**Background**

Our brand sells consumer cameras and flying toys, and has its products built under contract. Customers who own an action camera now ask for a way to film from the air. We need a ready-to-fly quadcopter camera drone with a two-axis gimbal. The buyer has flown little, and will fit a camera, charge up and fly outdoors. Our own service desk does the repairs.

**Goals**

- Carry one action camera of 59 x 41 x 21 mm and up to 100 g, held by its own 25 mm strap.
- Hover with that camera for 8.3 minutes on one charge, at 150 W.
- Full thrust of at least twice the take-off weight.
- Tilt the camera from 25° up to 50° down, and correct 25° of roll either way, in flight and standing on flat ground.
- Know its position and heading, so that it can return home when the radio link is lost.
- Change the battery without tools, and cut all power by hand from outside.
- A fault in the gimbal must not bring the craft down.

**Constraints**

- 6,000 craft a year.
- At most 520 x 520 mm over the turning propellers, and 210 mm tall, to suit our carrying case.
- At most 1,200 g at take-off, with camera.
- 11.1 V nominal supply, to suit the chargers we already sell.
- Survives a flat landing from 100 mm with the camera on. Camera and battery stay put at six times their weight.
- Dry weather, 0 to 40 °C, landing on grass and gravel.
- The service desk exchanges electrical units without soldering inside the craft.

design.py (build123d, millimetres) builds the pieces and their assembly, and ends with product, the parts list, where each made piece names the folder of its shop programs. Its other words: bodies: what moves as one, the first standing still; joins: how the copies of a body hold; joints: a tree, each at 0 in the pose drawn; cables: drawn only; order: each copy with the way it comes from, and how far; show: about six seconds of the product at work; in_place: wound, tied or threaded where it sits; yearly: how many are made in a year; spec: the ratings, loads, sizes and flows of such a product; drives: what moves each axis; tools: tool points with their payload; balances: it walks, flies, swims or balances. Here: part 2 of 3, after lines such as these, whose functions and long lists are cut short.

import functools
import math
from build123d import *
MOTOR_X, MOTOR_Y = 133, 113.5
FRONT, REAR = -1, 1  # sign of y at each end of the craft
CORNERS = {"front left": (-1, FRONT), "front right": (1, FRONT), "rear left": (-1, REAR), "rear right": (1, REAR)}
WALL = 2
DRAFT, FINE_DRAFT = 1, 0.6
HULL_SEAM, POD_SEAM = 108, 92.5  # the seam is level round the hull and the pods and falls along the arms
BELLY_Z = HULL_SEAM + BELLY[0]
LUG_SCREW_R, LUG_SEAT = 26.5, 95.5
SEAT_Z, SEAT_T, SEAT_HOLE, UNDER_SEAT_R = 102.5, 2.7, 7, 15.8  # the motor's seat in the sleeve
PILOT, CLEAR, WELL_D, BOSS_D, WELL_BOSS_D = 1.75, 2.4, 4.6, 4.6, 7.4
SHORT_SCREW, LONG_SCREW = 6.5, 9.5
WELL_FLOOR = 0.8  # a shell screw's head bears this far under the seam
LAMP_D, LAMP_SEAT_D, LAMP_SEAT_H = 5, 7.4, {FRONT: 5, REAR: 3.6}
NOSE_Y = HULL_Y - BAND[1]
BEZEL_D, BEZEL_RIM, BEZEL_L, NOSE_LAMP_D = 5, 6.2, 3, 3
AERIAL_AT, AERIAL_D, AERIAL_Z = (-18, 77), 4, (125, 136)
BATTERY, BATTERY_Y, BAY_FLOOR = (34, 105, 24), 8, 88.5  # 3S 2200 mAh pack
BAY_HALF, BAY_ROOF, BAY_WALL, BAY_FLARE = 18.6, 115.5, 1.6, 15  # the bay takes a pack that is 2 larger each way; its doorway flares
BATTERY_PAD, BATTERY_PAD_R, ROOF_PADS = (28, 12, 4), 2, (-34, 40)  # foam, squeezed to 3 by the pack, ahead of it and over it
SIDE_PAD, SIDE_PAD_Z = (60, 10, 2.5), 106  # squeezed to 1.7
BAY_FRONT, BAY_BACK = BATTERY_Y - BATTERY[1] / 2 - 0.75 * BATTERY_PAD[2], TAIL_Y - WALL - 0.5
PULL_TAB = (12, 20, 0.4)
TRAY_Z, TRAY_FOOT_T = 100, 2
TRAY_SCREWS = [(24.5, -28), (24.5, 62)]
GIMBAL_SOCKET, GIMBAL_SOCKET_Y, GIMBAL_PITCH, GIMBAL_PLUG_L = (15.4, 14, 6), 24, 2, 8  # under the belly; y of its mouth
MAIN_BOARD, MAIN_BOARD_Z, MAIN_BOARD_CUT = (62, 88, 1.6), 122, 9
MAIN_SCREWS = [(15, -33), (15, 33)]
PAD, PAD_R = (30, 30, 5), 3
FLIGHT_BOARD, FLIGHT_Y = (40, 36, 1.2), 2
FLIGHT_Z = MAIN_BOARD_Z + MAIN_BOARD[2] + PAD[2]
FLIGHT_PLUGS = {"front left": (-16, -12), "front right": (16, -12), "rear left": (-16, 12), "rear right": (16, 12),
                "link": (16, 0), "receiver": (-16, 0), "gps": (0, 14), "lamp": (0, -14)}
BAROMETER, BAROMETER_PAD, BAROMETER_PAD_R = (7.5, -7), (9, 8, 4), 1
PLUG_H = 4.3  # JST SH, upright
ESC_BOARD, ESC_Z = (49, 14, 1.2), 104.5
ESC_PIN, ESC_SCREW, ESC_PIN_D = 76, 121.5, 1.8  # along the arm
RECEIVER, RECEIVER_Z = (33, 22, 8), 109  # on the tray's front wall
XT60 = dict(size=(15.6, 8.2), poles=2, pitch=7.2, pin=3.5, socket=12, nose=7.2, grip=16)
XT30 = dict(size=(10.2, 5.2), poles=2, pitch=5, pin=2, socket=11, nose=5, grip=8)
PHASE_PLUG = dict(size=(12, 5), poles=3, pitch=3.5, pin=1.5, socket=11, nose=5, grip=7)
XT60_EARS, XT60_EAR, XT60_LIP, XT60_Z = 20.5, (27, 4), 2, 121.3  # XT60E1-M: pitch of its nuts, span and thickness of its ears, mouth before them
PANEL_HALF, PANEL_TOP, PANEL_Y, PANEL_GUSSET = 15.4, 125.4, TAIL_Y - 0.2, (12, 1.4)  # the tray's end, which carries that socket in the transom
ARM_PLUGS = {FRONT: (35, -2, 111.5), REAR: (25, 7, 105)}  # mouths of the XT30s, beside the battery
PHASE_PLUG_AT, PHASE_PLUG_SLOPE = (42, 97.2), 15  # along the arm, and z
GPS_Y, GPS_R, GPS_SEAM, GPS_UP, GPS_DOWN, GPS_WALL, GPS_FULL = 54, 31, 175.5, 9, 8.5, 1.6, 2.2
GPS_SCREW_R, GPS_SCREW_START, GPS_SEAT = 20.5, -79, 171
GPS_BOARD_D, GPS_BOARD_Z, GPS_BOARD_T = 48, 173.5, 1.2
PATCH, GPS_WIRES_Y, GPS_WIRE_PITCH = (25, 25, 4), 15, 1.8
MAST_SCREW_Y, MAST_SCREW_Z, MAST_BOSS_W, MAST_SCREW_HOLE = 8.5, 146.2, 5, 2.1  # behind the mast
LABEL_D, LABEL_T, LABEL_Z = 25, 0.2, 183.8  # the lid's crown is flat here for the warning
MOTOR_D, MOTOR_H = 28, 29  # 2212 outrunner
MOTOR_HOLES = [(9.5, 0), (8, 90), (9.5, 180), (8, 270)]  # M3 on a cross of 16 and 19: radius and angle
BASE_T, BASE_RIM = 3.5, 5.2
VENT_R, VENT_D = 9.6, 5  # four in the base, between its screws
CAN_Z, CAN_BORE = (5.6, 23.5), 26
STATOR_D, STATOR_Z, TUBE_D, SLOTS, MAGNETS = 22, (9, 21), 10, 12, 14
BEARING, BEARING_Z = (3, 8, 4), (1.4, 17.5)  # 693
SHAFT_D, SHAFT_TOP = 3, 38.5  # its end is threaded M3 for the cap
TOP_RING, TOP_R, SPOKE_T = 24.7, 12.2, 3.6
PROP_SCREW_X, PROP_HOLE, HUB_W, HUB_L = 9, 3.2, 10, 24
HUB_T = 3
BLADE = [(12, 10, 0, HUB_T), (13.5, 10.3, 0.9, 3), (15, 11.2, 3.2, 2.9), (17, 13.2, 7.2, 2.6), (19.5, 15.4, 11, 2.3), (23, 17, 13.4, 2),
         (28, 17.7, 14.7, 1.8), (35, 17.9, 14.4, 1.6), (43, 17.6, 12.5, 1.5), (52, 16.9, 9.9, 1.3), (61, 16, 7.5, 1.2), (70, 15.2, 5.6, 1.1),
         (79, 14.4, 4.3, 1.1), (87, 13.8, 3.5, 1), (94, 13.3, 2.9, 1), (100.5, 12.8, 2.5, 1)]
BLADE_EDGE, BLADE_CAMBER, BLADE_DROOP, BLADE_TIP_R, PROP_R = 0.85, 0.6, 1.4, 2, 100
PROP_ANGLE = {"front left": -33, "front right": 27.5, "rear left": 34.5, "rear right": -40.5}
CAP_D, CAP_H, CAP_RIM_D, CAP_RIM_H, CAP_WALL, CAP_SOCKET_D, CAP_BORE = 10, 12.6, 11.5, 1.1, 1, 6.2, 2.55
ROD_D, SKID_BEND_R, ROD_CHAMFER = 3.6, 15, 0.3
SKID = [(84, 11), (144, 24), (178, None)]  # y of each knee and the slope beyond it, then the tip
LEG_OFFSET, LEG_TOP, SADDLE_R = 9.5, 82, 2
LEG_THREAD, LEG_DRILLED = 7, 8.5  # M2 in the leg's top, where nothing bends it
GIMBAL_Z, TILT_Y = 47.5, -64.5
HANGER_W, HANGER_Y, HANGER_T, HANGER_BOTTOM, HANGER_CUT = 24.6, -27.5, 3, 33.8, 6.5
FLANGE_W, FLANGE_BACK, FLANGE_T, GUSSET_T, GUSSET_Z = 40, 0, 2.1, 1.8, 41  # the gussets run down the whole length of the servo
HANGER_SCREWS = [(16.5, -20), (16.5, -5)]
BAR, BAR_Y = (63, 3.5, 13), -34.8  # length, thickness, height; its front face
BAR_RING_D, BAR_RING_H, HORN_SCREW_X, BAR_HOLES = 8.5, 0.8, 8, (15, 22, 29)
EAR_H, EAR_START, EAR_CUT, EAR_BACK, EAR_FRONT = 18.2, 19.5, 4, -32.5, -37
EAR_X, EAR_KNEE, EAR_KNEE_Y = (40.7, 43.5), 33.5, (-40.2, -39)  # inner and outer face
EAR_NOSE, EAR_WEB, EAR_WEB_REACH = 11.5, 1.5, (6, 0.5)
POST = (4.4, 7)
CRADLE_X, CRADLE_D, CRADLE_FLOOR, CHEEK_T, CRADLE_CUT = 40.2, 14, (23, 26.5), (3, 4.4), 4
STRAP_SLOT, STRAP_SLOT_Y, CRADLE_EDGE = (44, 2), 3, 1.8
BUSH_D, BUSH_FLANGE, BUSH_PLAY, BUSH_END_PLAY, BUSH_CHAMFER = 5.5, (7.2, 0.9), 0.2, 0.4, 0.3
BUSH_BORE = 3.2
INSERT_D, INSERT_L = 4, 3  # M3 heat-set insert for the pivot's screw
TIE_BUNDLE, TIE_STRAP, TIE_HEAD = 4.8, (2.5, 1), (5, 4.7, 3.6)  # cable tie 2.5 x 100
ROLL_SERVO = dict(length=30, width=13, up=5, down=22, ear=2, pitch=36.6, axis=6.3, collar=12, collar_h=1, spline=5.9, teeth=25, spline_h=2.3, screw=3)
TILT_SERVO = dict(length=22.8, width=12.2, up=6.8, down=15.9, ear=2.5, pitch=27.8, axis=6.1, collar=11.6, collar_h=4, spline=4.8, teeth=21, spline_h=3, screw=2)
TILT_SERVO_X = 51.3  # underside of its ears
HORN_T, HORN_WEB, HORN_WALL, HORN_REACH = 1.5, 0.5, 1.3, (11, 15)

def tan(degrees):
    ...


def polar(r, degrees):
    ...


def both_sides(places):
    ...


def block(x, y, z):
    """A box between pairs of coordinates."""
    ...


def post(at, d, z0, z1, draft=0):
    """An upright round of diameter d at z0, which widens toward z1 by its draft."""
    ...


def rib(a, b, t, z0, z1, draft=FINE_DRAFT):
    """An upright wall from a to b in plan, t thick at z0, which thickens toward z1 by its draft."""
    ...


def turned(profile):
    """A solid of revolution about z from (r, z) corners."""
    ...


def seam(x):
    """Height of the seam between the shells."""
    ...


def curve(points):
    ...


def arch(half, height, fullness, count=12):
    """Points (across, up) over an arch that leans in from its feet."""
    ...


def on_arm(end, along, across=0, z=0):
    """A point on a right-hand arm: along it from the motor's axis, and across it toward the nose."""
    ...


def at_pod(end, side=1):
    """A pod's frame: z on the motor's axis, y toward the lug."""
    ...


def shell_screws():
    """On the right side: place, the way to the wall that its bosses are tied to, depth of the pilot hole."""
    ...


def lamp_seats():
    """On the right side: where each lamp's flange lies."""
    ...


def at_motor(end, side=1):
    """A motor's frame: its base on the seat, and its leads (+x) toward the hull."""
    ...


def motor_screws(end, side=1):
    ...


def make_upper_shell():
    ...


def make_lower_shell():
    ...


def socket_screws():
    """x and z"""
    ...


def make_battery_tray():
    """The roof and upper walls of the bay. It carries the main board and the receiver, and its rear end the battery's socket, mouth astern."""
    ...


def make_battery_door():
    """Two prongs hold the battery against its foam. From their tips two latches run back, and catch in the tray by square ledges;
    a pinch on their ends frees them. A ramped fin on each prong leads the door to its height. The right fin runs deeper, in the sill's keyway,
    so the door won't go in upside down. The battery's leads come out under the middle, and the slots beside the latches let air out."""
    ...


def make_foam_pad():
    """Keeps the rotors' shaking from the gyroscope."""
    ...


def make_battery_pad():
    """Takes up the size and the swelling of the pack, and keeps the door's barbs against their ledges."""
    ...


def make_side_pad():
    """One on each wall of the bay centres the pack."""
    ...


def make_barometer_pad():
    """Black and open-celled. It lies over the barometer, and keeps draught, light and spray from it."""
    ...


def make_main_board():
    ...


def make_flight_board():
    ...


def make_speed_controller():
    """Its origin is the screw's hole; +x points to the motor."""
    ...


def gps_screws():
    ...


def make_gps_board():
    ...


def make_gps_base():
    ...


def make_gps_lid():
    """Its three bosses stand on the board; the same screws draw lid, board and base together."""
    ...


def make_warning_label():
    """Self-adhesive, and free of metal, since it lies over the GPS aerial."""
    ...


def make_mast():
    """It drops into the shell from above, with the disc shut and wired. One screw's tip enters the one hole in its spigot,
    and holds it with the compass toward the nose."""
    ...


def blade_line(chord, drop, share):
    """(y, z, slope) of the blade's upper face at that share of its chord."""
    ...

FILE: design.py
def blade_point(row, share, depth):
    """A point of a blade's section: depth 0 lies on its upper face, 1 on its lower."""
    x, chord, drop, thick = row
    y, z, slope = blade_line(chord, drop, share)
    out = max(x - BLADE[0][0], 0)
    foil = min(out / 8, 1)  # the flat hub turns into an aerofoil
    thin = (thick - BLADE_EDGE) * foil * (2 * share - 1) ** 2
    return Vector(x, y, z - BLADE_DROOP * out / PROP_R - depth * (thick - thin) * math.hypot(1, slope))


def blade():
    sections = []
    for row in BLADE:
        top, under = ([blade_point(row, k / 6, depth) for k in range(7)] for depth in (0, 1))
        sections.append(Wire([curve(top), Edge.make_line(top[-1], under[-1]), curve(under[::-1]), Edge.make_line(under[0], top[0])]))
    return Solid.make_loft(sections)


def hub_holes():
    """Place and diameter: the shaft centres the propeller, and two screws drive it."""
    return [((0, 0), SHAFT_D + 0.1), *((at, PROP_HOLE) for at in both_sides([(PROP_SCREW_X, 0)]))]


@functools.cache
def make_left_propeller():
    """Turns anticlockwise, seen from above."""
    chord = BLADE[-1][1]
    with BuildPart() as propeller:
        add(blade())
        with BuildSketch(Plane.XY.offset(-10)):
            with Locations((PROP_R, (HUB_W - chord) / 2)):
                Rectangle(2 * BLADE_TIP_R + 2, chord + 4)
            with Locations((PROP_R - 10, (HUB_W - chord) / 2)):
                RectangleRounded(20, chord + 0.8, BLADE_TIP_R + 0.5, mode=Mode.SUBTRACT)
        extrude(amount=15, mode=Mode.SUBTRACT)
        add(propeller.part.rotate(Axis.Z, 180))
        Box(HUB_L, HUB_W, HUB_T, align=(Align.CENTER, Align.CENTER, Align.MIN))
        add([post(at, d, -1, HUB_T + 1) for at, d in hub_holes()], mode=Mode.SUBTRACT)
    return propeller.part


def make_right_propeller():
    """Turns clockwise."""
    with BuildPart() as propeller:
        add(make_left_propeller())
        mirror(about=Plane.XZ, mode=Mode.REPLACE)
    return propeller.part


def make_cap():
    """It carries no load. The shaft's M3 end forms its own thread in the bore, which grips as a lock nut does."""
    bullet = [(u, CAP_RIM_H + v) for u, v in arch(CAP_D / 2, CAP_H - CAP_RIM_H, 2.05, 12)[6:]]
    inner, depth = CAP_D / 2 - CAP_WALL - 0.1, SHAFT_TOP - MOTOR_H - HUB_T
    with BuildPart() as cap:
        with BuildSketch(Plane.XZ):
            with BuildLine():
                Spline(*bullet, tangents=[(1, 0), (0.1, -1)])
                Polyline(bullet[-1], (CAP_RIM_D / 2 - 0.3, CAP_RIM_H - 0.1), (CAP_RIM_D / 2, CAP_RIM_H - 0.5), (CAP_RIM_D / 2, 0), (inner + 0.1, 0),
                         (inner - 0.2, depth - 2.5), (CAP_SOCKET_D / 2, depth - 2.5), (CAP_SOCKET_D / 2 - 0.1, 0), (CAP_BORE / 2 + 0.3, 0), (CAP_BORE / 2, 0.4),
                         (CAP_BORE / 2, depth + 0.8), (0.9, CAP_H - 2.2), (0, CAP_H - 2.2), bullet[0])
            make_face()
        revolve(axis=Axis.Z)
    return cap.part


# ---------------------------------------------------------------- the bought motor, with its base on z = 0
def make_motor_base():
    bore = BEARING[1] / 2
    with BuildPart() as base:
        add(turned([(bore, 0), (MOTOR_D / 2 - 0.8, 0), (MOTOR_D / 2, 1.5), (MOTOR_D / 2, BASE_RIM), (MOTOR_D / 2 - 1, BASE_RIM), (MOTOR_D / 2 - 1.4, BASE_T),
                    (TUBE_D / 2 + 0.8, BASE_T), (TUBE_D / 2 + 0.8, STATOR_Z[0]), (TUBE_D / 2, STATOR_Z[0]), (TUBE_D / 2, BEARING_Z[1] + BEARING[2]),
                    (bore, BEARING_Z[1] + BEARING[2]), (bore, BEARING_Z[1]), (bore - 0.6, BEARING_Z[1]), (bore - 0.6, BEARING_Z[0] + BEARING[2]), (bore, BEARING_Z[0] + BEARING[2])]))
        add([post(polar(r, angle), 3, -1, BASE_T + 0.1) for r, angle in MOTOR_HOLES], mode=Mode.SUBTRACT)
        add([post(polar(VENT_R, 45 + 90 * k), VENT_D, -1, BASE_T + 0.1) for k in range(4)], mode=Mode.SUBTRACT)
        add(block((MOTOR_D / 2 - 3, MOTOR_D), (-2.8, 2.8), (BASE_T - 0.1, BASE_RIM + 1)), mode=Mode.SUBTRACT)  # the leads leave here
    return base.part


def make_motor_stator():
    with BuildPart() as stator:
        with BuildSketch(Plane.XY.offset(STATOR_Z[0])):
            Circle(STATOR_D / 2)
            Circle(STATOR_D / 2 - 0.8, mode=Mode.SUBTRACT)
            with PolarLocations(STATOR_D / 2, SLOTS, 180 / SLOTS):
                Rectangle(3, 1.3, mode=Mode.SUBTRACT)
            with PolarLocations(8.2, SLOTS):
                Rectangle(4.6, 1.5)
            Circle(TUBE_D / 2 + 1.3)
            Circle(TUBE_D / 2, mode=Mode.SUBTRACT)
        extrude(amount=STATOR_Z[1] - STATOR_Z[0])
    return stator.part


def make_motor_windings():
    height, middle = STATOR_Z[1] - STATOR_Z[0], sum(STATOR_Z) / 2
    with BuildPart() as windings:
        for k in range(SLOTS):
            with BuildSketch(Plane((*polar(6.6, 360 * k / SLOTS), middle), x_dir=(0, 0, 1), z_dir=(*polar(1, 360 * k / SLOTS), 0))):
                SlotOverall(height + 4.4, 3.3)
                Rectangle(height, 1.5, mode=Mode.SUBTRACT)
            extrude(amount=3.4)
        add(turned([(7.4, STATOR_Z[0] - 2.8), (9, STATOR_Z[0] - 2.8), (9, STATOR_Z[0] - 1.4), (7.4, STATOR_Z[0] - 1.4)]))  # the links between the coils
    return windings.part


def make_bearing_outer_ring():
    """With its shields."""
    bore, outside, width = BEARING
    with BuildPart() as ring:
        add(turned([(outside / 2, 0), (outside / 2, width), (outside / 2 - 0.7, width), (outside / 2 - 0.7, width - 0.2), (bore / 2 + 0.75, width - 0.2),
                    (bore / 2 + 0.75, 0.2), (outside / 2 - 0.7, 0.2), (outside / 2 - 0.7, 0)]))
    return ring.part


def sleeve(outside, bore, z0, z1):
    with BuildPart() as ring:
        with BuildSketch(Plane.XY.offset(z0)):
            Circle(outside / 2)
            Circle(bore / 2, mode=Mode.SUBTRACT)
        extrude(amount=z1 - z0)
    return ring.part


def make_bearing_inner_ring():
    return sleeve(BEARING[0] + 1.4, BEARING[0], 0, BEARING[2])


def make_motor_can():
    return sleeve(MOTOR_D, CAN_BORE, *CAN_Z)


def make_motor_magnets():
    """Fourteen magnets in their bed of glue."""
    with BuildPart() as magnets:
        add(sleeve(CAN_BORE, STATOR_D + 0.6, *STATOR_Z))
        with BuildSketch(Plane.XY.offset(STATOR_Z[0])):
            with PolarLocations(CAN_BORE / 2 - 1.8, MAGNETS):
                Rectangle(3, 1.1)
        extrude(amount=STATOR_Z[1] - STATOR_Z[0], mode=Mode.SUBTRACT)
    return magnets.part


def make_motor_top():
    under, inner = MOTOR_H - SPOKE_T, CAN_BORE / 2 - 1.6
    with BuildPart() as top:
        add(turned([(SHAFT_D / 2, BEARING_Z[1] + BEARING[2] + 0.05), (2.1, BEARING_Z[1] + BEARING[2] + 0.05), (3.6, CAN_Z[1]), (3.6, under), (inner - 0.6, under), (inner, TOP_RING - 0.5),
                    (inner, CAN_Z[1] - 1.5), (CAN_BORE / 2, CAN_Z[1] - 1.5), (CAN_BORE / 2, CAN_Z[1]), (MOTOR_D / 2, CAN_Z[1]), (MOTOR_D / 2, TOP_RING),
                    (TOP_R, MOTOR_H), (SHAFT_D / 2, MOTOR_H)]))
        with BuildSketch(Plane.XY.offset(TOP_RING)) as window:
            Polygon((2.6, 2.6), (5.2, 1.7), (8, 2.9), (16, 7.4), (7.4, 16), (2.9, 8), (1.7, 5.2), align=None)
            fillet([v for v in window.vertices() if v.X + v.Y < 12], 1.8)
        for k in range(4):
            extrude(window.sketch.rotate(Axis.Z, 90 * k), amount=5, dir=(0, 0, 1), mode=Mode.SUBTRACT)
        add([post(at, 3, under - 0.1, MOTOR_H + 1) for at in both_sides([(PROP_SCREW_X, 0)])], mode=Mode.SUBTRACT)
    return top.part


def make_motor_shaft():
    r, groove = SHAFT_D / 2, BEARING_Z[0] - 0.05
    with BuildPart() as shaft:
        add(turned([(0, 0), (r, 0), (r, groove - 0.65), (1.15, groove - 0.65), (1.15, groove), (r, groove), (r, SHAFT_TOP - 0.4), (r - 0.4, SHAFT_TOP), (0, SHAFT_TOP)]))
    return shaft.part


def make_motor_clip():
    with BuildPart() as clip:
        add(sleeve(5.6, 2.3, BEARING_Z[0] - 0.65, BEARING_Z[0] - 0.05))
        add(block((0, 4), (-0.95, 0.95), (0, 2)), mode=Mode.SUBTRACT)
    return clip.part


# ================================================================ skids
def skid_line():
    """(y, z) of the runner's knees and tip, from the middle outward."""
    points = [(SKID[0][0], ROD_D / 2)]
    for (y0, slope), (y1, _) in zip(SKID, SKID[1:]):
        points.append((y1, points[-1][1] + (y1 - y0) * tan(slope)))
    return points


LEG_Y = MOTOR_Y + LEG_OFFSET
LEG_FOOT = ROD_D / 2 + (LEG_Y - SKID[0][0]) * tan(SKID[0][1]) + ROD_D / 2 / math.cos(math.radians(SKID[0][1]))  # top of the runner there


def make_skid_runner():
    half = skid_line()
    with BuildPart() as runner:
        with BuildLine() as path:
            FilletPolyline(*[(0, -y, z) for y, z in half[::-1]], *[(0, y, z) for y, z in half], radius=SKID_BEND_R)
        with BuildSketch(Plane(path.wire() @ 0, z_dir=path.wire() % 0)):
            Circle(ROD_D / 2)
        sweep(path=path.wire())
        chamfer([e for f in runner.faces().filter_by(GeomType.PLANE) for e in f.edges()], ROD_CHAMFER)
    return runner.part


def make_skid_leg():
    """Its foot is a saddle that sits on the runner's slope, for a weld all round; +y points to the runner's tip."""
    crown = Plane((0, 0, LEG_FOOT), x_dir=(1, 0, 0), z_dir=(0, -tan(SKID[0][1]), 1))
    with BuildPart() as leg:
        add(post((0, 0), ROD_D, LEG_FOOT - SADDLE_R, LEG_TOP))
        chamfer(leg.edges().sort_by(Axis.Z)[-1], ROD_CHAMFER)
        with BuildSketch(Plane(crown.origin, x_dir=crown.x_dir, z_dir=-crown.y_dir)):
            SlotCenterPoint((0, -2 * SADDLE_R), (0, -SADDLE_R), 2 * SADDLE_R)
        extrude(amount=ROD_D, both=True, mode=Mode.SUBTRACT)
        add([post((0, 0), 2, LEG_TOP, LEG_TOP - LEG_THREAD), post((0, 0), 1.6, LEG_TOP, LEG_TOP - LEG_DRILLED)], mode=Mode.SUBTRACT)
    return leg.part


# ================================================================ gimbal
def servo_holes(servo):
    """Along a servo's x, from its axis: the far and the near ear's hole."""
    middle = servo["axis"] - servo["length"] / 2
    return middle - servo["pitch"] / 2, middle + servo["pitch"] / 2


def servo_top(servo):
    return servo["up"] + servo["collar_h"] + servo["spline_h"]


def pin_y(at, d, y0, y1):
    return Solid.make_cylinder(d / 2, y1 - y0, Plane((at[0], y0, at[1]), x_dir=(0.6, 0, 0.8), z_dir=(0, 1, 0)))


def pin_x(at, d, x0, x1):
    return Solid.make_cylinder(d / 2, x1 - x0, Plane((x0, *at), x_dir=(0, 0.6, 0.8), z_dir=(1, 0, 0)))


def roll_servo_screws():
    return [(0, GIMBAL_Z - x) for x in servo_holes(ROLL_SERVO)]


def make_hanger():
    half, back, under = HANGER_W / 2, HANGER_Y + HANGER_T, BELLY_Z - FLANGE_T
    with BuildPart() as hanger:
        with BuildSketch(Plane.XZ.offset(-HANGER_Y)):
            Polygon((-half, BELLY_Z), (-half, HANGER_BOTTOM + HANGER_CUT), (HANGER_CUT - half, HANGER_BOTTOM), (half - HANGER_CUT, HANGER_BOTTOM),
                    (half, HANGER_BOTTOM + HANGER_CUT), (half, BELLY_Z), align=None)
            with Locations((0, GIMBAL_Z - ROLL_SERVO["axis"] + ROLL_SERVO["length"] / 2)):
                Rectangle(ROLL_SERVO["width"] + 0.4, ROLL_SERVO["length"] + 0.4, mode=Mode.SUBTRACT)
            with Locations(*roll_servo_screws()):
                Circle(1.1, mode=Mode.SUBTRACT)
        extrude(amount=-HANGER_T)
        # flange and gussets
        with BuildSketch(Plane.XZ.offset(-HANGER_Y)):
            with Locations((0, BELLY_Z)):
                Rectangle(FLANGE_W, 2 * FLANGE_T)
        extrude(amount=HANGER_Y - FLANGE_BACK, taper=FINE_DRAFT)
        for side in (-1, 1):
            with BuildSketch(Plane.XZ.offset(-back), mode=Mode.PRIVATE) as root:
                with Locations((side * (half - GUSSET_T / 2 - 0.2), (GUSSET_Z + BELLY_Z) / 2)):
                    Rectangle(GUSSET_T, BELLY_Z - GUSSET_Z)
            gusset = Solid.extrude_taper(root.sketch.face(), Vector(0, FLANGE_BACK - back - 2, 0), FINE_DRAFT)
            add(gusset.split(Plane((0, back, GUSSET_Z + 0.5), z_dir=(0, GUSSET_Z - under, FLANGE_BACK - back - 3))))
        split(bisect_by=Plane.XY.offset(BELLY_Z), keep=Keep.BOTTOM)
        add([post(at, CLEAR, under - 1, BELLY_Z + 1) for at in both_sides(HANGER_SCREWS)], mode=Mode.SUBTRACT)
    return hanger.part


def make_yoke_bar():
    """The horn screws to its middle, and an ear to each end."""
    with BuildPart() as bar:
        with BuildSketch(Plane.XZ.offset(-BAR_Y)):
            with Locations((0, GIMBAL_Z)):
                RectangleRounded(BAR[0], BAR[2], 1)
        extrude(amount=BAR[1], dir=(0, 1, 0), taper=FINE_DRAFT)
        add(pin_y((0, GIMBAL_Z), BAR_RING_D, BAR_Y - BAR_RING_H, BAR_Y + 1))
        with BuildSketch(Plane.XZ.offset(-BAR_Y - BAR[1])):
            for x, d in [(0, ROLL_SERVO["screw"] + 0.3), *both_sides([(HORN_SCREW_X, 1.3), *((x, 2.7) for x in BAR_HOLES)])]:
                with Locations((x, GIMBAL_Z)):
                    Circle(d / 2)
        extrude(amount=BAR[1] + BAR_RING_H, taper=FINE_DRAFT, mode=Mode.SUBTRACT)
    return bar.part


def ear_groove():
    """The bar lies in it."""
    return block((EAR_START - 1, BAR[0] / 2 + 0.3), (BAR_Y, 0), (GIMBAL_Z - BAR[2] / 2 - 0.1, GIMBAL_Z + BAR[2] / 2 + 0.1))


def ear():
    """A right-hand ear of the yoke, without what the tilt axis needs."""
    inner, outer = EAR_X
    nose, slant = TILT_Y - EAR_NOSE, (inner - EAR_START) * tan(FINE_DRAFT)
    with BuildPart() as part:
        with BuildSketch(Plane.XY.offset(GIMBAL_Z)):
            Polygon((EAR_START, EAR_BACK), (EAR_START, EAR_FRONT + slant), (EAR_KNEE, EAR_FRONT), (inner, EAR_KNEE_Y[0]), (inner, nose), (outer, nose),
                    (outer, EAR_KNEE_Y[1]), (EAR_KNEE + 0.5, EAR_BACK), align=None)
        extrude(amount=EAR_H / 2 + 1, both=True)
        for way, reach in zip((1, -1), EAR_WEB_REACH):  # webs across the knee; the cradle swings past the lower one
            face = GIMBAL_Z + way * (EAR_H / 2 - EAR_WEB + inner * tan(DRAFT))
            with BuildSketch(Plane((0, 0, face), x_dir=(1, 0, -way * tan(DRAFT)), z_dir=(way * tan(DRAFT), 0, 1))):
                Polygon((EAR_KNEE - 6, EAR_FRONT + 1), (inner + 1, EAR_KNEE_Y[0] - reach), (inner + 1, EAR_KNEE_Y[0] + 1), (EAR_KNEE, EAR_FRONT + 1), align=None)
            extrude(amount=EAR_WEB + 0.5, dir=(0, 0, way))
        with BuildSketch(Plane.XZ):
            Polygon(*[(x, GIMBAL_Z + way * (EAR_H / 2 - less)) for way in (1, -1) for x, less in
                      [(outer + 1, 0), (EAR_START + EAR_CUT, 0.25), (EAR_START - 1, EAR_CUT)][::way]], align=None)
        extrude(amount=-nose + 1, mode=Mode.INTERSECT)
        with BuildSketch(Plane.YZ.offset(inner - 1)):
            with Locations((TILT_Y - EAR_NOSE / 2 - 1, GIMBAL_Z)):
                Rectangle(EAR_NOSE + 2, EAR_H + 4)
            with Locations((TILT_Y + 1, GIMBAL_Z)):
                Ellipse(EAR_NOSE + 0.9, EAR_H / 2 + 0.3, mode=Mode.SUBTRACT)
        extrude(amount=6, mode=Mode.SUBTRACT)
        add(ear_groove(), mode=Mode.SUBTRACT)
        add([pin_y((x, GIMBAL_Z), 2.6, EAR_FRONT - 0.5, EAR_BACK) for x in BAR_HOLES[1:]], mode=Mode.SUBTRACT)
    return part.part


def tilt_servo_screws():
    return [(TILT_Y - x, GIMBAL_Z) for x in servo_holes(TILT_SERVO)]


def make_servo_ear():
    seat = TILT_SERVO_X - TILT_SERVO["ear"]
    with BuildPart() as part:
        add(ear())
        for at in tilt_servo_screws():
            with BuildSketch(Plane.YZ.offset(EAR_X[1] - 0.5)):
                with Locations(at):
                    RectangleRounded(*POST, 1)
            extrude(amount=seat - EAR_X[1] + 0.5, taper=DRAFT)
        add([pin_x(at, 1.25, EAR_X[0] + 1.4, seat + 1) for at in tilt_servo_screws()], mode=Mode.SUBTRACT)
        with BuildSketch(Plane.YZ.offset(EAR_X[0] - 0.5)):  # window for the servo's gear covers
            with Locations((TILT_Y, GIMBAL_Z)):
                Circle(TILT_SERVO["collar"] / 2 + 0.2)
            with Locations((TILT_Y + TILT_SERVO["collar"] / 2 + 0.8, GIMBAL_Z)):
                Circle(3.1)
        extrude(amount=EAR_X[1] - EAR_X[0] + 1, mode=Mode.SUBTRACT)
    return part.part


def make_pivot_ear():
    with BuildPart() as part:
        add(ear())
        add(pin_x((TILT_Y, GIMBAL_Z), BUSH_D + BUSH_PLAY, EAR_X[0] - 1, EAR_X[1] + 1), mode=Mode.SUBTRACT)
        mirror(about=Plane.YZ, mode=Mode.REPLACE)
    return part.part


def horn_outline(servo, reach, arms, play=0):
    """A hub with one or two arms along x."""
    with BuildSketch() as outline:
        Circle(servo["spline"] / 2 + HORN_WALL + play)
        SlotCenterPoint((reach * (2 - arms) / 2 - (2 - arms), 0), (reach - 2, 0), 4 + 2 * play)
    return outline.sketch


def at_tilt_horn():
    """The tilt servo's frame, turned so that x points down."""
    return Plane((TILT_SERVO_X, TILT_Y, GIMBAL_Z), x_dir=(0, 0, -1), z_dir=(-1, 0, 0))


def horn_pocket():
    """In the cradle's right cheek"""
    floor = at_tilt_horn().offset(servo_top(TILT_SERVO) + HORN_WEB)
    return Solid.extrude((floor * horn_outline(TILT_SERVO, HORN_REACH[1], 1, 0.1)).face(), (5, 0, 0))


def strap_slots():
    length, width = STRAP_SLOT
    return [rib((-length / 2, y), (length / 2, y), width, CRADLE_FLOOR[0] - 1, CRADLE_FLOOR[1] + 1) for y in (TILT_Y - STRAP_SLOT_Y, TILT_Y + STRAP_SLOT_Y)]


def make_cradle():
    """The camera stands on its floor. The camera's 25 mm hook-and-loop strap goes round it, down one slot and up the other,
    and keeps it from tipping and sliding."""
    (bottom, floor), left, right = CRADLE_FLOOR, CHEEK_T[0] - CRADLE_X, CRADLE_X - CHEEK_T[1]
    top, slant = GIMBAL_Z + CRADLE_D / 2, (GIMBAL_Z - floor) * tan(FINE_DRAFT)
    with BuildPart() as cradle:
        with BuildSketch(Plane.XZ):
            Polygon((-CRADLE_X, top), (-CRADLE_X, bottom), (CRADLE_X - CRADLE_CUT, bottom), (CRADLE_X, bottom + CRADLE_CUT), (CRADLE_X, top), (right + 0.07, top),
                    (right - slant, floor + CRADLE_CUT / 2), (right - slant - CRADLE_CUT / 2, floor), (left + slant, floor), (left - 0.07, top), align=None)
        extrude(amount=-TILT_Y + CRADLE_D, dir=(0, -1, 0))
        with BuildSketch(Plane.YZ):
            with BuildLine():
                half = CRADLE_D / 2
                side = [(half - CRADLE_EDGE, bottom), (half, bottom + CRADLE_EDGE), (half - 0.4, GIMBAL_Z)]
                Polyline(*[(TILT_Y - u, z) for u, z in side[::-1]], *[(TILT_Y + u, z) for u, z in side])
                ThreePointArc((TILT_Y - side[2][0], GIMBAL_Z), (TILT_Y, GIMBAL_Z + half - 0.6), (TILT_Y + side[2][0], GIMBAL_Z))
            make_face()
        extrude(amount=CRADLE_X + 1, both=True, mode=Mode.INTERSECT)
        add([*strap_slots(), horn_pocket()], mode=Mode.SUBTRACT)
        add([pin_x((TILT_Y, GIMBAL_Z), 2.2, right - 1, CRADLE_X), pin_x((TILT_Y, GIMBAL_Z), INSERT_D, -CRADLE_X - 1, left + 1)], mode=Mode.SUBTRACT)
    return cradle.part


BUSH_L = EAR_X[1] + BUSH_END_PLAY - CRADLE_X


def make_pivot_bush():
    """The screw clamps it to the cradle; it turns in the left ear. z = 0 is its end on the cradle."""
    with BuildPart() as bush:
        add(turned([(BUSH_BORE / 2, 0), (BUSH_D / 2 - BUSH_CHAMFER, 0), (BUSH_D / 2, BUSH_CHAMFER), (BUSH_D / 2, BUSH_L), (BUSH_FLANGE[0] / 2, BUSH_L),
                    (BUSH_FLANGE[0] / 2, BUSH_L + BUSH_FLANGE[1]), (BUSH_BORE / 2, BUSH_L + BUSH_FLANGE[1])]))
    return bush.part


# ---------------------------------------------------------------- bought servos: the ears' underside on z = 0, the far end toward -x
def servo_case(servo):
    length, width, up, down = (servo[k] for k in ("length", "width", "up", "down"))
    middle = servo["axis"] - length / 2
    with BuildPart() as case:
        with Locations((middle, 0, (up - down) / 2)):
            Box(length, width, up + down)
        fillet(case.edges().filter_by(Axis.Z), 0.8)
        for z in (-1.5, 3 - down):  # seams between lid, middle and floor
            with BuildSketch(Plane.XY.offset(z)):
                with Locations((middle, 0)):
                    Rectangle(length + 1, width + 1)
                    RectangleRounded(length - 0.5, width - 0.5, 0.6, mode=Mode.SUBTRACT)
            extrude(amount=0.25, mode=Mode.SUBTRACT)
        with BuildSketch():
            with Locations((middle, 0)):
                RectangleRounded(servo["pitch"] + 4.6, width, 1)
        extrude(amount=servo["ear"])
        add([post((x, 0), 2.1, -0.5, servo["ear"] + 0.5) for x in servo_holes(servo)], mode=Mode.SUBTRACT)
        add(post((0, 0), servo["collar"], up - 1, up + servo["collar_h"]))
        if servo["collar_h"] > 2:
            add(post((-servo["collar"] / 2 - 0.8, 0), 5.6, up - 1, up + servo["collar_h"] - 0.5))
        add(post((0, 0), servo["spline"] + 0.2, up - 3.1, up + 10), mode=Mode.SUBTRACT)
    return case.part


def spline_outline(servo):
    with BuildSketch() as outline:
        Polygon(*[polar(servo["spline"] / 2 - 0.25 * (k % 2), 180 * k / servo["teeth"]) for k in range(2 * servo["teeth"])], align=None)
    return outline.sketch


def servo_output(servo):
    root, top = servo["up"] + servo["collar_h"], servo_top(servo)
    with BuildPart() as output:
        add(post((0, 0), servo["spline"] + 0.1, servo["up"] - 3, root))
        extrude(Pos(0, 0, root) * spline_outline(servo), amount=top - root, dir=(0, 0, 1))
        add(post((0, 0), servo["screw"], top - 5, top + 1), mode=Mode.SUBTRACT)
    return output.part


def servo_horn(servo, reach, arms):
    root, top = servo["up"] + servo["collar_h"] + 0.4, servo_top(servo) + HORN_WEB
    with BuildPart() as horn:
        extrude(Pos(0, 0, top) * horn_outline(servo, reach, arms), amount=HORN_T, dir=(0, 0, -1))
        add(post((0, 0), servo["spline"] + 2 * HORN_WALL, root, top))
        extrude(Pos(0, 0, root) * spline_outline(servo), amount=top - HORN_WEB - root, dir=(0, 0, 1), mode=Mode.SUBTRACT)
        add([post((0, 0), servo["screw"] + 0.2, root, top + 1), *(post((way * HORN_SCREW_X, 0), 1.7, root, top + 1) for way in (1, -1)[:arms])], mode=Mode.SUBTRACT)
    return horn.part


def make_roll_servo_case():
    return servo_case(ROLL_SERVO)


def make_roll_servo_output():
    return servo_output(ROLL_SERVO)


def make_roll_horn():
    return servo_horn(ROLL_SERVO, HORN_REACH[0], 2)


def make_tilt_servo_case():
    return servo_case(TILT_SERVO)


def make_tilt_servo_output():
    return servo_output(TILT_SERVO)


def make_tilt_horn():
    return servo_horn(TILT_SERVO, HORN_REACH[1], 1)


# ================================================================ other bought parts
def make_battery():
    """Three pouch cells in a shrink sleeve, with the balance plug lying on its end, and a tab to pull it out by."""
    with BuildPart() as pack:
        Box(*BATTERY, align=(Align.CENTER, Align.CENTER, Align.MIN))
        fillet(pack.edges(), 1.2)
        add(block((-6.2, 6.2), (BATTERY[1] / 2 - 1, BATTERY[1] / 2 + 4), (13, 21)))  # JST XH, four poles
        with Locations((0, BATTERY[1] / 2, 9)):
            Box(*PULL_TAB, align=(Align.CENTER, Align.MIN, Align.MIN))
    return pack.part


def poles(count, pitch):
    return [(k - (count - 1) / 2) * pitch for k in range(count)]


def keyed_outline(size, less=0):
    """Two corners are cut off, so that the plug enters one way only."""
    with BuildSketch() as outline:
        Rectangle(size[0] - 2 * less, size[1] - 2 * less)
        chamfer(outline.vertices().group_by(Axis.X)[0], 0.3 * size[1] - less / 2)
    return outline.sketch


def socket(kind):
    """A shroud round split pins. Its mouth lies on z = 0 and faces +z."""
    wall, depth = kind["size"][1] / 8, kind["nose"] + 0.3
    with BuildPart() as part:
        extrude(keyed_outline(kind["size"]), amount=kind["socket"], dir=(0, 0, -1))
        extrude(keyed_outline(kind["size"], wall), amount=depth, dir=(0, 0, -1), mode=Mode.SUBTRACT)
        add([post((x, 0), kind["pin"], -depth, -1) for x in poles(kind["poles"], kind["pitch"])])
    return part.part


def plug(kind):
    """In its socket's frame. Its grip covers the solder cups."""
    with BuildPart() as part:
        extrude(keyed_outline(kind["size"]), amount=kind["grip"], dir=(0, 0, 1))
        extrude(keyed_outline(kind["size"], kind["size"][1] / 8 + 0.03), amount=kind["nose"], dir=(0, 0, -1))
        add([post((x, 0), kind["pin"], -kind["nose"], -0.5) for x in poles(kind["poles"], kind["pitch"])], mode=Mode.SUBTRACT)
    return part.part


def make_battery_socket():
    """Amass XT60E1-M, with an M2.5 nut in each ear and its solder cups behind."""
    (span, thick), ears = XT60_EAR, both_sides([(XT60_EARS / 2, 0)])
    with BuildPart() as part:
        with BuildSketch(Plane.XY.offset(-XT60_LIP)):
            RectangleRounded(span, XT60["size"][1], 2)
            add(keyed_outline(XT60["size"], 0.5), mode=Mode.SUBTRACT)
            with Locations(*ears):
                Circle(2.5 / 2, mode=Mode.SUBTRACT)
        extrude(amount=thick, dir=(0, 0, -1))
        add([socket(XT60), *(post((x, 0), 4.4, -XT60["socket"], -XT60["socket"] - 4.4) for x in poles(2, XT60["pitch"]))])
    return part.part


def make_battery_plug():
    return plug(XT60)


def make_arm_socket():
    return socket(XT30)


def make_arm_plug():
    return plug(XT30)


def make_motor_socket():
    return socket(PHASE_PLUG)


def make_motor_plug():
    return plug(PHASE_PLUG)


def make_gimbal_socket():
    """Its mouth lies on z = 0 and faces +z; the tooth for the plug's latch stands on its -y face."""
    width, length, height = GIMBAL_SOCKET
    with BuildPart() as part:
        Box(width, height, length, align=(Align.CENTER, Align.CENTER, Align.MAX))
        extrude(keyed_outline((width, height), 1), amount=6.3, dir=(0, 0, -1), mode=Mode.SUBTRACT)
        with BuildSketch(Plane.YZ):
            Polygon((-height / 2, -2), (-height / 2 - 0.7, -2), (-height / 2, -0.4), align=None)
        extrude(amount=1.5, both=True)
    return part.part

def make_gimbal_plug():
    """In its socket's frame. Both servos' leads end in it; a press on the latch's tail frees it."""
    size, face = (GIMBAL_SOCKET[0], GIMBAL_SOCKET[2]), -GIMBAL_SOCKET[2] / 2
    with BuildPart() as part:
        extrude(keyed_outline(size, 1.05), amount=6, dir=(0, 0, -1))
        Box(size[0] - 2, size[1] - 1, GIMBAL_PLUG_L, align=(Align.CENTER, Align.CENTER, Align.MIN))
        with BuildSketch(Plane.YZ):
            Polygon((face + 1, 4), (face - 0.8, 4), (face - 0.8, -2.1), (face - 0.1, -2.1), (face - 0.1, -2.6), (face - 1.6, -4), (face - 1.6, GIMBAL_PLUG_L),
                    (face - 0.8, GIMBAL_PLUG_L), (face - 0.8, 5), (face + 1, 5), align=None)
        extrude(amount=1.5, both=True)
    return part.part


def make_socket_tie():
    """Drawn round the gimbal's socket and the belly's floor, in that socket's frame."""
    (width, thick), (length, across, height), inside = TIE_STRAP, TIE_HEAD, (GIMBAL_SOCKET[0], GIMBAL_SOCKET[2] + WALL)
    with BuildPart() as tie:
        with BuildSketch(Plane((0, WALL / 2, -GIMBAL_SOCKET[1] / 2))):
            RectangleRounded(inside[0] + 2 * thick, inside[1] + 2 * thick, thick)
            Rectangle(*inside, mode=Mode.SUBTRACT)
        extrude(amount=width / 2, both=True)
        with Locations((inside[0] / 2 + 0.1, -1, -GIMBAL_SOCKET[1] / 2)):
            Box(height, length, across, align=(Align.MIN, Align.CENTER, Align.CENTER))
    return tie.part


def make_lead_tie():
    """Drawn round a bundle that runs along z; its head lies toward +x."""
    (width, thick), (length, across, height) = TIE_STRAP, TIE_HEAD
    with BuildPart() as tie:
        add(sleeve(TIE_BUNDLE + 2 * thick, TIE_BUNDLE, -width / 2, width / 2))
        with Locations((TIE_BUNDLE / 2 + 0.1, 0)):
            Box(height, length, across, align=(Align.MIN, Align.CENTER, Align.CENTER))
    return tie.part


def make_receiver():
    with BuildPart() as case:
        Box(*RECEIVER, align=(Align.CENTER, Align.CENTER, Align.MIN))
        fillet(case.edges().filter_by(Axis.Z), 2)
        add(block((-RECEIVER[0] / 2 - 1, 4 - RECEIVER[0] / 2), (-9, 9), (1, 7)), mode=Mode.SUBTRACT)  # its plugs stand in here
    return case.part


def make_aerial():
    with BuildPart() as aerial:
        Cylinder(AERIAL_D / 2, AERIAL_Z[1] - AERIAL_Z[0], align=(Align.CENTER, Align.CENTER, Align.MIN))
        fillet(aerial.edges().sort_by(Axis.Z)[-1], 1)
    return aerial.part


def make_patch_aerial():
    with BuildPart() as patch:
        with BuildSketch():
            RectangleRounded(*PATCH[:2], 3.5)
        extrude(amount=PATCH[2])
    return patch.part


def lamp(d, length):
    """A leaded LED with its flange on z = 0."""
    with BuildPart() as led:
        add(post((0, 0), d, 0, length))
        fillet(led.edges().sort_by(Axis.Z)[-1], d / 2 - 0.15)
        add([post((0, 0), d + 0.8, 0, 1), *(block((x - 0.25, x + 0.25), (-0.25, 0.25), (-4, 0)) for x in (-1.27, 1.27))])
    return led.part


def make_arm_lamp():
    return lamp(LAMP_D, 8.6)


def make_nose_lamp():
    return lamp(NOSE_LAMP_D, 5.2)


def make_lamp_bezel():
    """z = 0 lies at the nose's skin, and +z points forward."""
    with BuildPart() as bezel:
        bore = NOSE_LAMP_D / 2 + 0.05
        add(turned([(bore, 0.9), (BEZEL_RIM / 2 - 0.4, 0.9), (BEZEL_RIM / 2, 0.5), (BEZEL_RIM / 2, 0.1), (BEZEL_D / 2, 0.1), (BEZEL_D / 2, -BEZEL_L),
                    (BEZEL_RIM / 2, -BEZEL_L), (BEZEL_RIM / 2, -BEZEL_L - 0.8), (bore + 0.4, -BEZEL_L - 0.8), (bore + 0.4, -2.4), (bore, -2.4)]))
    return bezel.part


def screw(d, length, head_d, head_h, button=False, tapping=False):
    """The head bears on z = 0, and the shank points down."""
    tip = [(0.2, -length), (d / 2, 0.8 * d - length)] if tapping else [(0.38 * d, -length), (d / 2, 0.12 * d - length)]
    flat, rim = head_d * (0.2 if button else 0.32), head_h * (0.15 if button else 0.45)
    with BuildPart() as part:
        with BuildSketch(Plane.XZ):
            with BuildLine():
                Polyline((flat, head_h), (0, head_h), (0, -length), *tip, (d / 2, 0), (head_d / 2, 0), (head_d / 2, rim))
                RadiusArc((head_d / 2, rim), (flat, head_h), -head_d * (0.55 if button else 0.35))
            make_face()
        revolve(axis=Axis.Z)
        with BuildSketch(Plane.XY.offset(head_h)):
            if button:
                RegularPolygon(0.33 * d, 6, major_radius=False)
            else:
                Rectangle(d, 0.22 * d)
                Rectangle(0.22 * d, d)
        extrude(amount=-0.6 * head_h, mode=Mode.SUBTRACT)
    return part.part


def cap_screw(d, length, head_d, key):
    with BuildPart() as part:
        add([post((0, 0), d, -length, 0), post((0, 0), head_d, 0, d)])
        chamfer([part.edges().sort_by(Axis.Z)[k] for k in (0, -1)], 0.1 * d)
        with BuildSketch(Plane.XY.offset(d)):
            RegularPolygon(key / 2, 6, major_radius=False)
        extrude(amount=-0.55 * d, mode=Mode.SUBTRACT)
    return part.part


def lock_nut(d, flats, hexagon, height):
    """With a nylon ring in its collar."""
    with BuildPart() as part:
        with BuildSketch():
            RegularPolygon(flats / 2, 6, major_radius=False)
            Circle(d / 2, mode=Mode.SUBTRACT)
        extrude(amount=hexagon)
        add(turned([(d / 2, hexagon), (0.47 * flats, hexagon), (0.4 * flats, height), (d / 2, height)]))
    return part.part


# ================================================================ places
SIDES = (-1, 1)
PODS = [(end, side) for side, end in CORNERS.values()]
UPSIDE_DOWN = Rot(180, 0, 0)


def facing(at, way):
    """For a screw or nut: its bearing face at that point, its head toward that way."""
    return Plane(tuple(at), z_dir=way).location


def sided(point, side):
    return Vector(side * point.X, point.Y, point.Z)


def at_rotor(corner):
    side, end = CORNERS[corner]
    return Location((side * MOTOR_X, end * MOTOR_Y, SEAT_Z), (0, 0, PROP_ANGLE[corner]))


def at_controller(end, side):
    return Plane(sided(on_arm(end, ESC_SCREW, 0, ESC_Z), side), x_dir=sided(on_arm(end, 0) - on_arm(end, 1), side), z_dir=(0, 0, 1)).location


def at_lamps(end, side):
    """An arm's two lamps point down, with their leads in line along the arm."""
    seats = lamp_seats()[2 * (end == REAR):][:2]
    return [Plane(sided(seat, side) + Vector(0, 0, 1), x_dir=sided(on_arm(end, 0) - on_arm(end, 1), side), z_dir=(0, 0, -1)).location for seat in seats]


AT_GPS = Pos(0, GPS_Y)
AT_SOCKET = Plane((0, PANEL_Y, XT60_Z), x_dir=(1, 0, 0), z_dir=(0, 1, 0)).location
AT_TRAY_FRONT = Pos(0, BAY_FRONT, TRAY_Z) * Rot(-DRAFT, 0, 0)
AT_RECEIVER = AT_TRAY_FRONT * Pos(0, -BAY_WALL, RECEIVER_Z - TRAY_Z) * Rot(90, 0, 0)
AT_BATTERY_PADS = [AT_TRAY_FRONT * Pos(0, 0, BATTERY_PAD[1] / 2) * Rot(-90, 0, 0), *(Pos(0, y, BAY_ROOF) * UPSIDE_DOWN for y in ROOF_PADS)]
AT_SIDE_PADS = [Plane((side * (BAY_HALF + 0.2 - (SIDE_PAD_Z - TRAY_Z) * tan(DRAFT)), BATTERY_Y, SIDE_PAD_Z), x_dir=(0, 1, 0), z_dir=(-side, 0, -tan(DRAFT))).location for side in SIDES]
AT_NOSE = Plane((0, NOSE_Y, HULL_SEAM), x_dir=(1, 0, 0), z_dir=(0, -1, 0)).location
AT_ROLL_SERVO = Plane((0, HANGER_Y + HANGER_T + ROLL_SERVO["ear"], GIMBAL_Z), x_dir=(0, 0, -1), z_dir=(0, -1, 0)).location
AT_ROLL_HORN = AT_ROLL_SERVO * Rot(0, 0, 90)
AT_TILT_SERVO = Plane((TILT_SERVO_X, TILT_Y, GIMBAL_Z), x_dir=(0, -1, 0), z_dir=(-1, 0, 0)).location
AT_BUSH = facing((-CRADLE_X, TILT_Y, GIMBAL_Z), (-1, 0, 0))
EAR_SCREWS = both_sides([(BAR_HOLES[1], GIMBAL_Z)])
AT_GIMBAL_SOCKET = Plane((0, GIMBAL_SOCKET_Y, BELLY_Z - GIMBAL_SOCKET[2] / 2), x_dir=(1, 0, 0), z_dir=(0, -1, 0)).location
AT_TIE = {side: Plane(at, x_dir=(0, 1, 0), z_dir=(-4, 0, 3)).location for side, at in zip(SIDES, [(-16, 2, 47), (27.5, -8, 58.5)])}


def at_arm_plug(end, side):
    """On edge, with plus above. The plug, which is the live half, lies toward the main board's outlet."""
    return Plane(sided(Vector(ARM_PLUGS[end]), side), x_dir=(0, 0, 1), z_dir=(0, -end, 0)).location


def at_motor_plug(end, side):
    """In the arm; the plug lies toward the speed controller."""
    along, z = PHASE_PLUG_AT
    inward = sided(on_arm(end, 1) - on_arm(end, 0), side)
    return Plane(sided(on_arm(end, along, 0, z), side), x_dir=Vector(0, 0, 1).cross(-inward), z_dir=inward + Vector(0, 0, tan(PHASE_PLUG_SLOPE))).location


if __name__ == "__main__":
    short, long = (screw(2.2, length, 4.2, 1.8, tapping=True) for length in (SHORT_SCREW, LONG_SCREW))
    horn_screw, servo_screw = (screw(1.6, length, 3, 1.3, tapping=True) for length in (5, 8))
    m2x6, m2x8 = (screw(2, length, 4, 1.6) for length in (6, 8))
    m3x6, m3x8 = (screw(3, length, 5.7, 1.65, button=True) for length in (6, 8))
    socket_screw, ear_screw = (screw(2.5, length, 4.7, 1.4, button=True) for length in (6, 10))
    m2_nut, ear_nut = lock_nut(2, 4, 1.6, 2.2), lock_nut(2.5, 5, 2, 2.75)
    motor_base, stator, windings, outer_ring = make_motor_base(), make_motor_stator(), make_motor_windings(), make_bearing_outer_ring()
    inner_ring, can, magnets, motor_top = make_bearing_inner_ring(), make_motor_can(), make_motor_magnets(), make_motor_top()
    shaft, clip, cap, left_propeller, right_propeller = make_motor_shaft(), make_motor_clip(), make_cap(), make_left_propeller(), make_right_propeller()
    controller, arm_lamp, runner, leg = make_speed_controller(), make_arm_lamp(), make_skid_runner(), make_skid_leg()
    arm_socket, arm_plug, motor_socket, motor_plug = make_arm_socket(), make_arm_plug(), make_motor_socket(), make_motor_plug()
    battery_pad, side_pad = make_battery_pad(), make_side_pad()
    assembly = Compound(children=[
        Location() * make_lower_shell(),  # Lower shell-1
        Location() * make_upper_shell(),  # Upper shell-1
        *[Pos(side * at.X, at.Y, seam(at.X) - WELL_FLOOR) * UPSIDE_DOWN * short for at, _, _ in shell_screws() for side in SIDES],  # Shell screw
        *[at_pod(*pod_) * Pos(0, LUG_SCREW_R, LUG_SEAT) * long for pod_ in PODS],  # Lug screw
        *[at_motor(*pod_) * motor_base for pod_ in PODS],  # Motor base
        *[at_motor(*pod_) * stator for pod_ in PODS],  # Motor stator
        *[at_motor(*pod_) * windings for pod_ in PODS],  # Motor windings
        *[at_motor(*pod_) * Pos(0, 0, z) * outer_ring for pod_ in PODS for z in BEARING_Z],  # Motor bearing outer ring
        *[at_rotor(corner) * Pos(0, 0, z) * inner_ring for corner in CORNERS for z in BEARING_Z],  # Motor bearing inner ring
        *[at_rotor(corner) * shaft for corner in CORNERS],  # Motor shaft
        *[at_rotor(corner) * clip for corner in CORNERS],  # Motor clip
        *[at_rotor(corner) * can for corner in CORNERS],  # Motor can
        *[at_rotor(corner) * magnets for corner in CORNERS],  # Motor magnets
        *[at_rotor(corner) * motor_top for corner in CORNERS],  # Motor top
        *[Pos(at.X, at.Y, SEAT_Z - SEAT_T) * UPSIDE_DOWN * m3x6 for pod_ in PODS for at in motor_screws(*pod_)],  # Motor screw
        *[at_rotor(corner) * Pos(0, 0, MOTOR_H) * left_propeller for corner in ("front left", "rear right")],  # Left propeller
        *[at_rotor(corner) * Pos(0, 0, MOTOR_H) * right_propeller for corner in ("front right", "rear left")],  # Right propeller
        *[at_rotor(corner) * Pos(side * PROP_SCREW_X, 0, MOTOR_H + HUB_T) * m3x8 for corner in CORNERS for side in SIDES],  # Propeller screw
        *[at_rotor(corner) * Pos(0, 0, MOTOR_H + HUB_T) * cap for corner in CORNERS],  # Cap
        *[at_controller(*pod_) * controller for pod_ in PODS],  # Speed controller
        *[at_controller(*pod_) * Pos(0, 0, ESC_BOARD[2]) * short for pod_ in PODS],  # Controller screw
        *[at_motor_plug(*pod_) * motor_socket for pod_ in PODS],  # Motor socket
        *[at_motor_plug(*pod_) * motor_plug for pod_ in PODS],  # Motor plug
        *[at_arm_plug(*pod_) * arm_socket for pod_ in PODS],  # Arm socket
        *[at_arm_plug(*pod_) * arm_plug for pod_ in PODS],  # Arm plug
        *[place * arm_lamp for pod_ in PODS for place in at_lamps(*pod_)],  # Arm lamp
        AT_NOSE * make_lamp_bezel(),  # Lamp bezel-1
        AT_NOSE * Pos(0, 0, -3.4) * make_nose_lamp(),  # Nose lamp-1
        Location() * make_battery_tray(),  # Battery tray-1
        *[Pos(*at, TRAY_Z + TRAY_FOOT_T) * short for at in both_sides(TRAY_SCREWS)],  # Tray screw
        *[place * battery_pad for place in AT_BATTERY_PADS],  # Battery pad
        *[place * side_pad for place in AT_SIDE_PADS],  # Side pad
        Pos(0, 0, MAIN_BOARD_Z) * make_main_board(),  # Main board-1
        *[Pos(*at, MAIN_BOARD_Z + MAIN_BOARD[2]) * short for at in both_sides(MAIN_SCREWS)],  # Board screw
        Pos(0, FLIGHT_Y, FLIGHT_Z - PAD[2]) * make_foam_pad(),  # Foam pad-1
        Pos(0, FLIGHT_Y, FLIGHT_Z) * make_flight_board(),  # Flight board-1
        Pos(0, FLIGHT_Y, FLIGHT_Z + FLIGHT_BOARD[2]) * Pos(*BAROMETER) * make_barometer_pad(),  # Barometer pad-1
        AT_RECEIVER * make_receiver(),  # Receiver-1
        Pos(*AERIAL_AT, AERIAL_Z[0]) * make_aerial(),  # Aerial-1
        AT_SOCKET * make_battery_socket(),  # Battery socket-1
        *[facing((x, PANEL_Y, z), (0, 1, 0)) * socket_screw for x, z in socket_screws()],  # Socket screw
        AT_SOCKET * make_battery_plug(),  # Battery plug-1
        Pos(0, BATTERY_Y, BAY_FLOOR) * make_battery(),  # Battery-1
        Location() * make_battery_door(),  # Battery door-1
        AT_GPS * make_mast(),  # Mast-1
        facing((0, GPS_Y + MAST_SCREW_Y, MAST_SCREW_Z), (0, 1, 0)) * m2x6,  # Mast screw-1
        AT_GPS * make_gps_base(),  # GPS base-1
        AT_GPS * Pos(0, 0, GPS_BOARD_Z) * make_gps_board(),  # GPS board-1
        AT_GPS * Pos(0, 0, GPS_BOARD_Z + GPS_BOARD_T) * make_patch_aerial(),  # Patch aerial-1
        AT_GPS * make_gps_lid(),  # GPS lid-1
        AT_GPS * Pos(0, 0, LABEL_Z) * make_warning_label(),  # Warning label-1
        *[AT_GPS * Pos(*at, GPS_SEAT) * UPSIDE_DOWN * long for at in gps_screws()],  # GPS screw
        *[Pos(side * MOTOR_X, 0) * runner for side in SIDES],  # Skid runner
        *[at_pod(*pod_) * Pos(0, LEG_OFFSET) * leg for pod_ in PODS],  # Skid leg
        *[at_pod(*pod_) * Pos(0, LEG_OFFSET, LEG_TOP + WALL) * m2x8 for pod_ in PODS],  # Leg screw
        Location() * make_hanger(),  # Hanger-1
        *[Pos(x, y, BELLY_Z - FLANGE_T + (y - HANGER_Y) * tan(FINE_DRAFT)) * UPSIDE_DOWN * short for x, y in both_sides(HANGER_SCREWS)],  # Hanger screw
        AT_ROLL_SERVO * make_roll_servo_case(),  # Roll servo case-1
        AT_ROLL_HORN * make_roll_servo_output(),  # Roll servo output-1
        *[facing((x, HANGER_Y, z), (0, -1, 0)) * m2x8 for x, z in roll_servo_screws()],  # Roll servo screw
        *[AT_ROLL_SERVO * Pos(x, 0) * UPSIDE_DOWN * Rot(0, 0, 30) * m2_nut for x in servo_holes(ROLL_SERVO)],  # Roll servo nut
        AT_ROLL_HORN * make_roll_horn(),  # Roll horn-1
        Location() * make_yoke_bar(),  # Yoke bar-1
        *[facing((side * HORN_SCREW_X, BAR_Y + BAR[1] + HORN_T, GIMBAL_Z), (0, 1, 0)) * horn_screw for side in SIDES],  # Horn screw
        facing((0, BAR_Y - BAR_RING_H, GIMBAL_Z), (0, -1, 0)) * m3x8,  # Yoke screw-1
        Location() * make_pivot_ear(),  # Pivot ear-1
        Location() * make_servo_ear(),  # Servo ear-1
        *[facing((x, EAR_FRONT + 0.17, z), (0, -1, 0)) * ear_screw for x, z in EAR_SCREWS],  # Ear screw
        *[facing((x, BAR_Y + BAR[1], z), (0, 1, 0)) * ear_nut for x, z in EAR_SCREWS],  # Ear nut
        AT_TILT_SERVO * make_tilt_servo_case(),  # Tilt servo case-1
        at_tilt_horn().location * make_tilt_servo_output(),  # Tilt servo output-1
        *[facing((TILT_SERVO_X, *at), (1, 0, 0)) * servo_screw for at in tilt_servo_screws()],  # Tilt servo screw
        at_tilt_horn().location * make_tilt_horn(),  # Tilt horn-1
        Location() * make_cradle(),  # Cradle-1
        facing((CRADLE_X - CHEEK_T[1], TILT_Y, GIMBAL_Z), (-1, 0, 0)) * cap_screw(2, 5, 3.8, 1.5),  # Cradle screw-1
        AT_BUSH * sleeve(INSERT_D, 3, -INSERT_L, 0),  # Pivot insert-1
        AT_BUSH * make_pivot_bush(),  # Pivot bush-1
        AT_BUSH * Pos(0, 0, BUSH_L + BUSH_FLANGE[1]) * m3x8,  # Pivot screw-1
        AT_GIMBAL_SOCKET * make_gimbal_socket(),  # Gimbal socket-1
        AT_GIMBAL_SOCKET * make_socket_tie(),  # Socket tie-1
        AT_GIMBAL_SOCKET * make_gimbal_plug(),  # Gimbal plug-1
        *[AT_TIE[side] * make_lead_tie() for side in SIDES],  # Lead tie
    ])


# ================================================================ wiring
def lead(d, colour, *points):
    """A cable through points; a point that isn't on the frame is (body, point)."""
    marks = [(p[0], Vector(p[1])) if isinstance(p, tuple) and isinstance(p[0], str) else ("frame", Vector(p)) for p in points]
    steps = [(b - a).normalized() for (_, a), (_, b) in zip(marks, marks[1:])]
    ways = [steps[0] * 3 - steps[min(1, len(steps) - 1)], *(a + b for a, b in zip(steps, steps[1:])), steps[-1] * 3 - steps[max(-2, -len(steps))]]
    return {"d": d, "finish": f"{colour} rubber", "through": [[body, [round(v, 2) for v in p], [round(v, 3) for v in way.normalized()]] for (body, p), way in zip(marks, ways)]}


def point(place, x, y, z):
    return (place * Pos(x, y, z)).position


def flight_plug(name, above=0):
    x, y = FLIGHT_PLUGS[name]
    return Vector(x, FLIGHT_Y + y, FLIGHT_Z + FLIGHT_BOARD[2] + PLUG_H + above)


def plug_ends(place, kind, k):
    """Where the wire of one pole leaves a mated pair: two points behind the plug, and two behind the socket, each from the housing outward."""
    x = poles(kind["poles"], kind["pitch"])[k]
    return [[point(place, x, 0, way * (length + more)) for more in (-1, 2)] for way, length in ((1, kind["grip"]), (-1, kind["socket"]))]


# On the right side: the bends of an arm's supply leads, from the main board to the plug (plus, minus), and from the socket to the speed controller (front hole, rear hole)
PLUG_BENDS = {FRONT: ([(29.5, 17, 116)], [(28, 23.5, 115), (32.5, 16, 109.8)]), REAR: ([(26.5, -13, 113), (25.5, -8.5, 108.8)], [(26.5, -18.5, 111), (25.5, -11.5, 104)])}
INLET_BENDS = {FRONT: ([(36, -19, 112), (42.5, -25, 110.5)], [(40, -23, 113.5), (49, -23.5, 112)]),
               REAR: ([(28, 28, 109), (37.5, 30.5, 110.5)], [(22.5, 27, 107), (25, 35, 113), (32, 38.5, 112.5)])}
LAMP_BENDS = {FRONT: [(47, -19, 101.5), (40.5, -22, 103.5), (36, -28, 115), (34, -30, 127), (28, -31, 131.5)], REAR: [(33, 33, 103), (30, 40, 107), (30, 43, 122), (27, 37, 130.5)]}
